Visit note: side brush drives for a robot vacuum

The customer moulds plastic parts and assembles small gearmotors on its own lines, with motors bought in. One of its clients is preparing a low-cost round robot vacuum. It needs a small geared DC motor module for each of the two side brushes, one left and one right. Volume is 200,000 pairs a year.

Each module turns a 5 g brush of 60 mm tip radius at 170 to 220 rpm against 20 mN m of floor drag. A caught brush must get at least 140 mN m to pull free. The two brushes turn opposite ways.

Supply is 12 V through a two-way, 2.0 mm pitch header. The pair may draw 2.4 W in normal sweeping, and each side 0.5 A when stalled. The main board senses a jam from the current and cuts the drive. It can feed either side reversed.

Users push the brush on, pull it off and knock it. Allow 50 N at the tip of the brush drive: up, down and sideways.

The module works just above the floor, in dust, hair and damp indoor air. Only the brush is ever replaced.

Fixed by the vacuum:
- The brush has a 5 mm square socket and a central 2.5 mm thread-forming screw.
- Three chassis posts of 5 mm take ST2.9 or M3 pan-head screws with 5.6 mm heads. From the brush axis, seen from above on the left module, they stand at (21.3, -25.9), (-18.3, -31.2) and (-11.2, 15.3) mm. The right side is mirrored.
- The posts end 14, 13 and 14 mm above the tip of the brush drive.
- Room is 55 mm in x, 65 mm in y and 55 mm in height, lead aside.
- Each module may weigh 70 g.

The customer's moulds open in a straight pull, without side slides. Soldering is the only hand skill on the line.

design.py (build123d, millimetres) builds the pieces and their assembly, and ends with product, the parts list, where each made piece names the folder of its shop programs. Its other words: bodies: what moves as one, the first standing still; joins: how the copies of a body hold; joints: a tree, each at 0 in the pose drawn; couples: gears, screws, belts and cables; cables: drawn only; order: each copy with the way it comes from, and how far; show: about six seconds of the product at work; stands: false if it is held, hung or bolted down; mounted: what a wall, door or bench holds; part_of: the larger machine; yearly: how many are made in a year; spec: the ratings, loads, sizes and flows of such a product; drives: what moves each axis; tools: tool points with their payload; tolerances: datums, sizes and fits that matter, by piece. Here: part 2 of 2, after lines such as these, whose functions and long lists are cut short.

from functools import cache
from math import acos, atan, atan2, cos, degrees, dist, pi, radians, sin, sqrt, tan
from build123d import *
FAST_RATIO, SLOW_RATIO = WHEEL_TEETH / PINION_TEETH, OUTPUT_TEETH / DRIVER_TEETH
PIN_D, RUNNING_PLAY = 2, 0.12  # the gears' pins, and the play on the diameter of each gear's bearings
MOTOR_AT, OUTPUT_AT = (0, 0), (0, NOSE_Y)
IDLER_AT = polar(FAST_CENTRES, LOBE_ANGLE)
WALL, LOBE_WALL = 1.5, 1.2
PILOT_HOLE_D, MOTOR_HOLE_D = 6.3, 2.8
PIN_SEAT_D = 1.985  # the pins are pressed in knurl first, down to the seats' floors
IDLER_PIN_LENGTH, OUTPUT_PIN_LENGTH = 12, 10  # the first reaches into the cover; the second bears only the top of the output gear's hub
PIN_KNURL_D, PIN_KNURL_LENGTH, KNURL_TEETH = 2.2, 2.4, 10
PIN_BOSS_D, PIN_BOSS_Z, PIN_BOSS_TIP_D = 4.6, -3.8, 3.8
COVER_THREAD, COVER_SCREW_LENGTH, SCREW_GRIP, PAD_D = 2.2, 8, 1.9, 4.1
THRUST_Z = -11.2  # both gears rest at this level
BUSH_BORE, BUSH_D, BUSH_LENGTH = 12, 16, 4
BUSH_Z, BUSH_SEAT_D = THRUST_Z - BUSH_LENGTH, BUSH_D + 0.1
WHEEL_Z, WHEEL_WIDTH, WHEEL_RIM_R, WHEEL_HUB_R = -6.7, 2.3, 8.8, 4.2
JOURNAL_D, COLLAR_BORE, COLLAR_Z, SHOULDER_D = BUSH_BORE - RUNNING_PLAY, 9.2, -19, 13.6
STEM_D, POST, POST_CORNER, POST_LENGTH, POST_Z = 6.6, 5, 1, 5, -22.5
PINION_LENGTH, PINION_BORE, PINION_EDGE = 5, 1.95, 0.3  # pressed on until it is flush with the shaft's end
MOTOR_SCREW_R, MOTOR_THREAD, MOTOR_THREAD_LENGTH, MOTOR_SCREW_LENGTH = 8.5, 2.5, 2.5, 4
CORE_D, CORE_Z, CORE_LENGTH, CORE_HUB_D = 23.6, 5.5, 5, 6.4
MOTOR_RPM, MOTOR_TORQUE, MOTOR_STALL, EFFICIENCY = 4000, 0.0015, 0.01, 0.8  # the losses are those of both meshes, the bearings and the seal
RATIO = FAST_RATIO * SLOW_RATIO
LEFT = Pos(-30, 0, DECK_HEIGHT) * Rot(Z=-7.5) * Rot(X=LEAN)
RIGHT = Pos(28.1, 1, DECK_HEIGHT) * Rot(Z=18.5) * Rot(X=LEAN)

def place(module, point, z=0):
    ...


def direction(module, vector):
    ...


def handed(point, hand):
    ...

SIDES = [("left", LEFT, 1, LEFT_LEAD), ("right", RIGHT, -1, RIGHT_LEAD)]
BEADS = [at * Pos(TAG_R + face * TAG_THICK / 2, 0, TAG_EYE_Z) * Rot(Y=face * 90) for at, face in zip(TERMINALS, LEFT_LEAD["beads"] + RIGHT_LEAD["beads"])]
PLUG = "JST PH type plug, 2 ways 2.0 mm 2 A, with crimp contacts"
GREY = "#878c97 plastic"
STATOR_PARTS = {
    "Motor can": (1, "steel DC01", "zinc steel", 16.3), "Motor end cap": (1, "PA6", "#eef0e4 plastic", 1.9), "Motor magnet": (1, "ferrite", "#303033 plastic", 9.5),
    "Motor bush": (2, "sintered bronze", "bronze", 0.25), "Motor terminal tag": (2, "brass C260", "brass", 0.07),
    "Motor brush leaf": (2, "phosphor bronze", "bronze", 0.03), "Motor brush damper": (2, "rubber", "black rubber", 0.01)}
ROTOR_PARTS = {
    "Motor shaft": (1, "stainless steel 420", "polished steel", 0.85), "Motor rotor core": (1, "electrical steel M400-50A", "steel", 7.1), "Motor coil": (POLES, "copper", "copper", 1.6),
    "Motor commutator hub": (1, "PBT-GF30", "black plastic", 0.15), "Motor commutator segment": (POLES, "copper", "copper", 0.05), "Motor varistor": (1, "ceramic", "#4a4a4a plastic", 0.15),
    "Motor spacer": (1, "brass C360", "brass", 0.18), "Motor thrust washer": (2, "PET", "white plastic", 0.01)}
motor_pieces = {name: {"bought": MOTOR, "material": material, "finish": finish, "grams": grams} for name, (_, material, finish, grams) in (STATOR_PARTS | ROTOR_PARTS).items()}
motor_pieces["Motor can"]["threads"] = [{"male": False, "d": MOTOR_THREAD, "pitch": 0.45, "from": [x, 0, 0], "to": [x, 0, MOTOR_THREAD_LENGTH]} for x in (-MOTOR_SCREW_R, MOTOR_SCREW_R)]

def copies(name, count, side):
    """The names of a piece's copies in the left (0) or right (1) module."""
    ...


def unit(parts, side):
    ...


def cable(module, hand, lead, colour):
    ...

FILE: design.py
# The gear moulds are corrected to size at the pinion's press fit and at the output journal.
tolerances = {"Pinion": {"features": [{"at": [0, 0, PINION_LENGTH / 2], "d": PINION_BORE, "size": [-0.035, 0.035]}]},
              "Output gear": {"features": [{"at": [JOURNAL_D / 2, 0, BUSH_Z + BUSH_LENGTH / 2], "size": [-0.05, 0.05]}]}}
bodies, joins, joints, couples, order, drives, tools = {"frame": []}, [], [], [], [], [], []
for k, (side, module, hand, lead) in enumerate(SIDES):
    n, housing, cover = k + 1, f"{side.title()} housing-1", f"{side.title()} cover-1"
    up, down = direction(module, (0, 0, 1)), direction(module, (0, 0, -1))
    pins = [f"Gear pin-{n}", f"Output pin-{n}"]
    bodies["frame"] += [housing, cover]
    bodies[f"{side} rotor"] = [*unit(ROTOR_PARTS, k), f"Pinion-{n}"]
    bodies[f"{side} intermediate"] = [f"Intermediate gear-{n}"]
    bodies[f"{side} output"] = [f"Output gear-{n}"]
    joins += [[f"Pinion-{n}", f"Motor shaft-{n}", "press"], [f"Output bush-{n}", cover, "press"], *[[pin, housing, "press"] for pin in pins],
              *[[bead, tag, "solder"] for bead, tag in zip(copies("Solder joint", 2, k), copies("Motor terminal tag", 2, k))]]
    joints += [{"name": f"{side} {name}", "type": "hinge", "on": "frame", "moves": f"{side} {body}", "at": place(module, handed(at, hand), z), "axis": up}
               for name, body, at, z in (("brush", "output", OUTPUT_AT, THRUST_Z), ("intermediate", "intermediate", IDLER_AT, WHEEL_Z), ("motor", "rotor", MOTOR_AT, CORE_Z))]
    couples += [{"follows": f"{side} intermediate", "drive": f"{side} brush", "ratio": -SLOW_RATIO, "between": [f"Intermediate gear-{n}", f"Output gear-{n}"]},
                {"follows": f"{side} motor", "drive": f"{side} intermediate", "ratio": -FAST_RATIO, "between": [f"Pinion-{n}", f"Intermediate gear-{n}"]}]
    drives += [{"joint": f"{side} brush", "by": [f"Motor can-{n}", f"Motor rotor core-{n}"], "rated": round(MOTOR_TORQUE * RATIO * EFFICIENCY, 4),
                "peak": round(MOTOR_STALL * RATIO * EFFICIENCY, 3), "speed": round(6 * MOTOR_RPM / RATIO), "brake": False}]
    tools += [{"on": f"Output gear-{n}", "at": place(module, OUTPUT_AT, POST_Z), "payload_kg": 0.005}]  # the brush, which is no part of the module
    # The moulder holds the pin seats to the motor's pilot hole.
    tolerances[f"{side.title()} housing"] = {"datums": [[0, -MOTOR_SCREW_R, 0], [PILOT_HOLE_D / 2, 0, -WALL / 2]],
                                             "features": [{"at": [*handed(at, hand), PIN_BOSS_Z + 1], "d": PIN_SEAT_D, "position": 0.13} for at in (IDLER_AT, OUTPUT_AT)]}
    order += [
        {"put": [housing], "from": up, "travel": 60},
        {"put": pins, "from": down, "travel": 20},
        {"group": f"{side} motor", "steps": [{"put": unit(STATOR_PARTS, k) + unit(ROTOR_PARTS, k)}, {"put": [f"Pinion-{n}"], "from": down, "travel": 10}]},
        {"put": [f"@{side} motor"], "from": up, "travel": 25},
        {"put": copies("Motor screw", 2, k), "from": down, "travel": 20},
        {"put": [f"Intermediate gear-{n}"], "from": down, "travel": 15},
        {"put": [f"Output gear-{n}"], "from": down, "travel": 15},
        {"group": f"{side} cover", "steps": [{"put": [cover]}, {"put": [f"Hair seal-{n}"], "from": up, "travel": 10}, {"put": [f"Output bush-{n}"], "from": up, "travel": 10}]},
        {"put": [f"@{side} cover"], "from": down, "travel": 15},
        {"put": copies("Cover screw", 4, k), "from": down, "travel": 12},
        # The lead comes twisted and crimped in its plug, and is soldered on in one step; its beads and plug are listed apart
        *[{"put": [bead], "from": direction(at, (0, 0, 1)), "travel": 2} for bead, at in zip(copies("Solder joint", 2, k), BEADS[2 * k:])],
        {"put": [f"Plug body-{n}", *copies("Plug contact", 2, k)], "from": up, "travel": 20}]

product = {
    "name": "Side brush drive modules for a robot vacuum, left and right",
    "yearly": 200000,
    "part_of": "robot vacuum",
    "pieces": {
        "Left housing": {"folder": "left_housing", "material": "ABS", "finish": GREY},
        "Right housing": {"folder": "right_housing", "material": "ABS", "finish": GREY},
        "Left cover": {"folder": "left_cover", "material": "ABS", "finish": GREY},
        "Right cover": {"folder": "right_cover", "material": "ABS", "finish": GREY},
        "Pinion": {"folder": "pinion", "material": "PA6", "finish": "#efe9d6 plastic"},
        "Intermediate gear": {"folder": "intermediate_gear", "material": "acetal (POM)", "finish": "white plastic"},
        "Output gear": {"folder": "output_gear", "material": "acetal (POM)", "finish": "white plastic"},
        "Hair seal": {"folder": "hair_seal", "material": "felt", "finish": "grey felt"},
        "Output bush": {"bought": f"oil-filled sintered bronze bush {BUSH_BORE} x {BUSH_D} x {BUSH_LENGTH}", "material": "sintered bronze", "finish": "bronze", "grams": 2.3},
        **{name: {"bought": f"knurled axle pin {PIN_D} x {length}, hardened and ground, straight knurl {PIN_KNURL_D} at one end", "material": "stainless steel 420", "finish": "polished steel", "grams": grams}
           for name, length, grams in (("Gear pin", IDLER_PIN_LENGTH, 0.3), ("Output pin", OUTPUT_PIN_LENGTH, 0.25))},
        "Motor screw": {"bought": f"ISO7045 M{MOTOR_THREAD}x{MOTOR_SCREW_LENGTH}"},
        "Cover screw": {"bought": f"TAPPING {COVER_THREAD}x{COVER_SCREW_LENGTH}"},
        **motor_pieces,
        "Solder joint": {"bought": "solder Sn99.3Cu0.7", "material": "tin", "finish": "tin", "grams": 0.03},
        "Plug body": {"bought": PLUG, "material": "PA6", "finish": "#f6f2e8 plastic", "grams": 0.08},
        "Plug contact": {"bought": PLUG, "material": "phosphor bronze", "finish": "brass", "grams": 0.04}},
    "bodies": bodies,
    "joins": joins,
    "joints": joints,
    "couples": couples,
    "drives": drives,
    "tools": tools,
    # Supply: one rail a module, 12 V by pulse width from the vacuum's main board, 0.1 A running and 0.45 A stalled.
    # That board holds the driver (a MOSFET with a flyback diode), senses a jam from the current and cuts the drive.
    # Each motor hangs on two wires of 26 AWG (2 A): red from way 1 of its plug to the plus tag, black from way 2 to the minus tag.
    # The main board feeds one plug reversed, so that the brushes turn opposite ways. There is no brake, encoder or sensor.
    "cables": [cable(module, hand, lead, colour) for _, module, hand, lead in SIDES for colour in ("red", "black")],
    "order": order,
    "tolerances": tolerances,
    "show": [{"move": {"left brush": -180, "right brush": 180}, "seconds": 2}, {"move": {"left brush": -1440, "right brush": 1440}, "seconds": 4, "steady": True}],
    "stands": False,
    "mounted": ["Left housing-1", "Right housing-1"],
    "spec": {"grams": 120,  # an estimate: 60 g a module
             "volts": 12, "watts": 2.4, "rpm": MOTOR_RPM,
             # A jammed brush stalls the motor; a hand pushes the brush onto its post, pulls it off, and knocks it from the side.
             "loads": [*[{"joint": drive["joint"], "newton_metres": drive["peak"]} for drive in drives],
                       *[{"on": tool["on"], "newtons": 50, "way": direction(module, way), "at": tool["at"]}
                         for tool, module in zip(tools, (LEFT, RIGHT)) for way in ((0, 0, 1), (0, 0, -1), (0, -1, 0))]]},
}
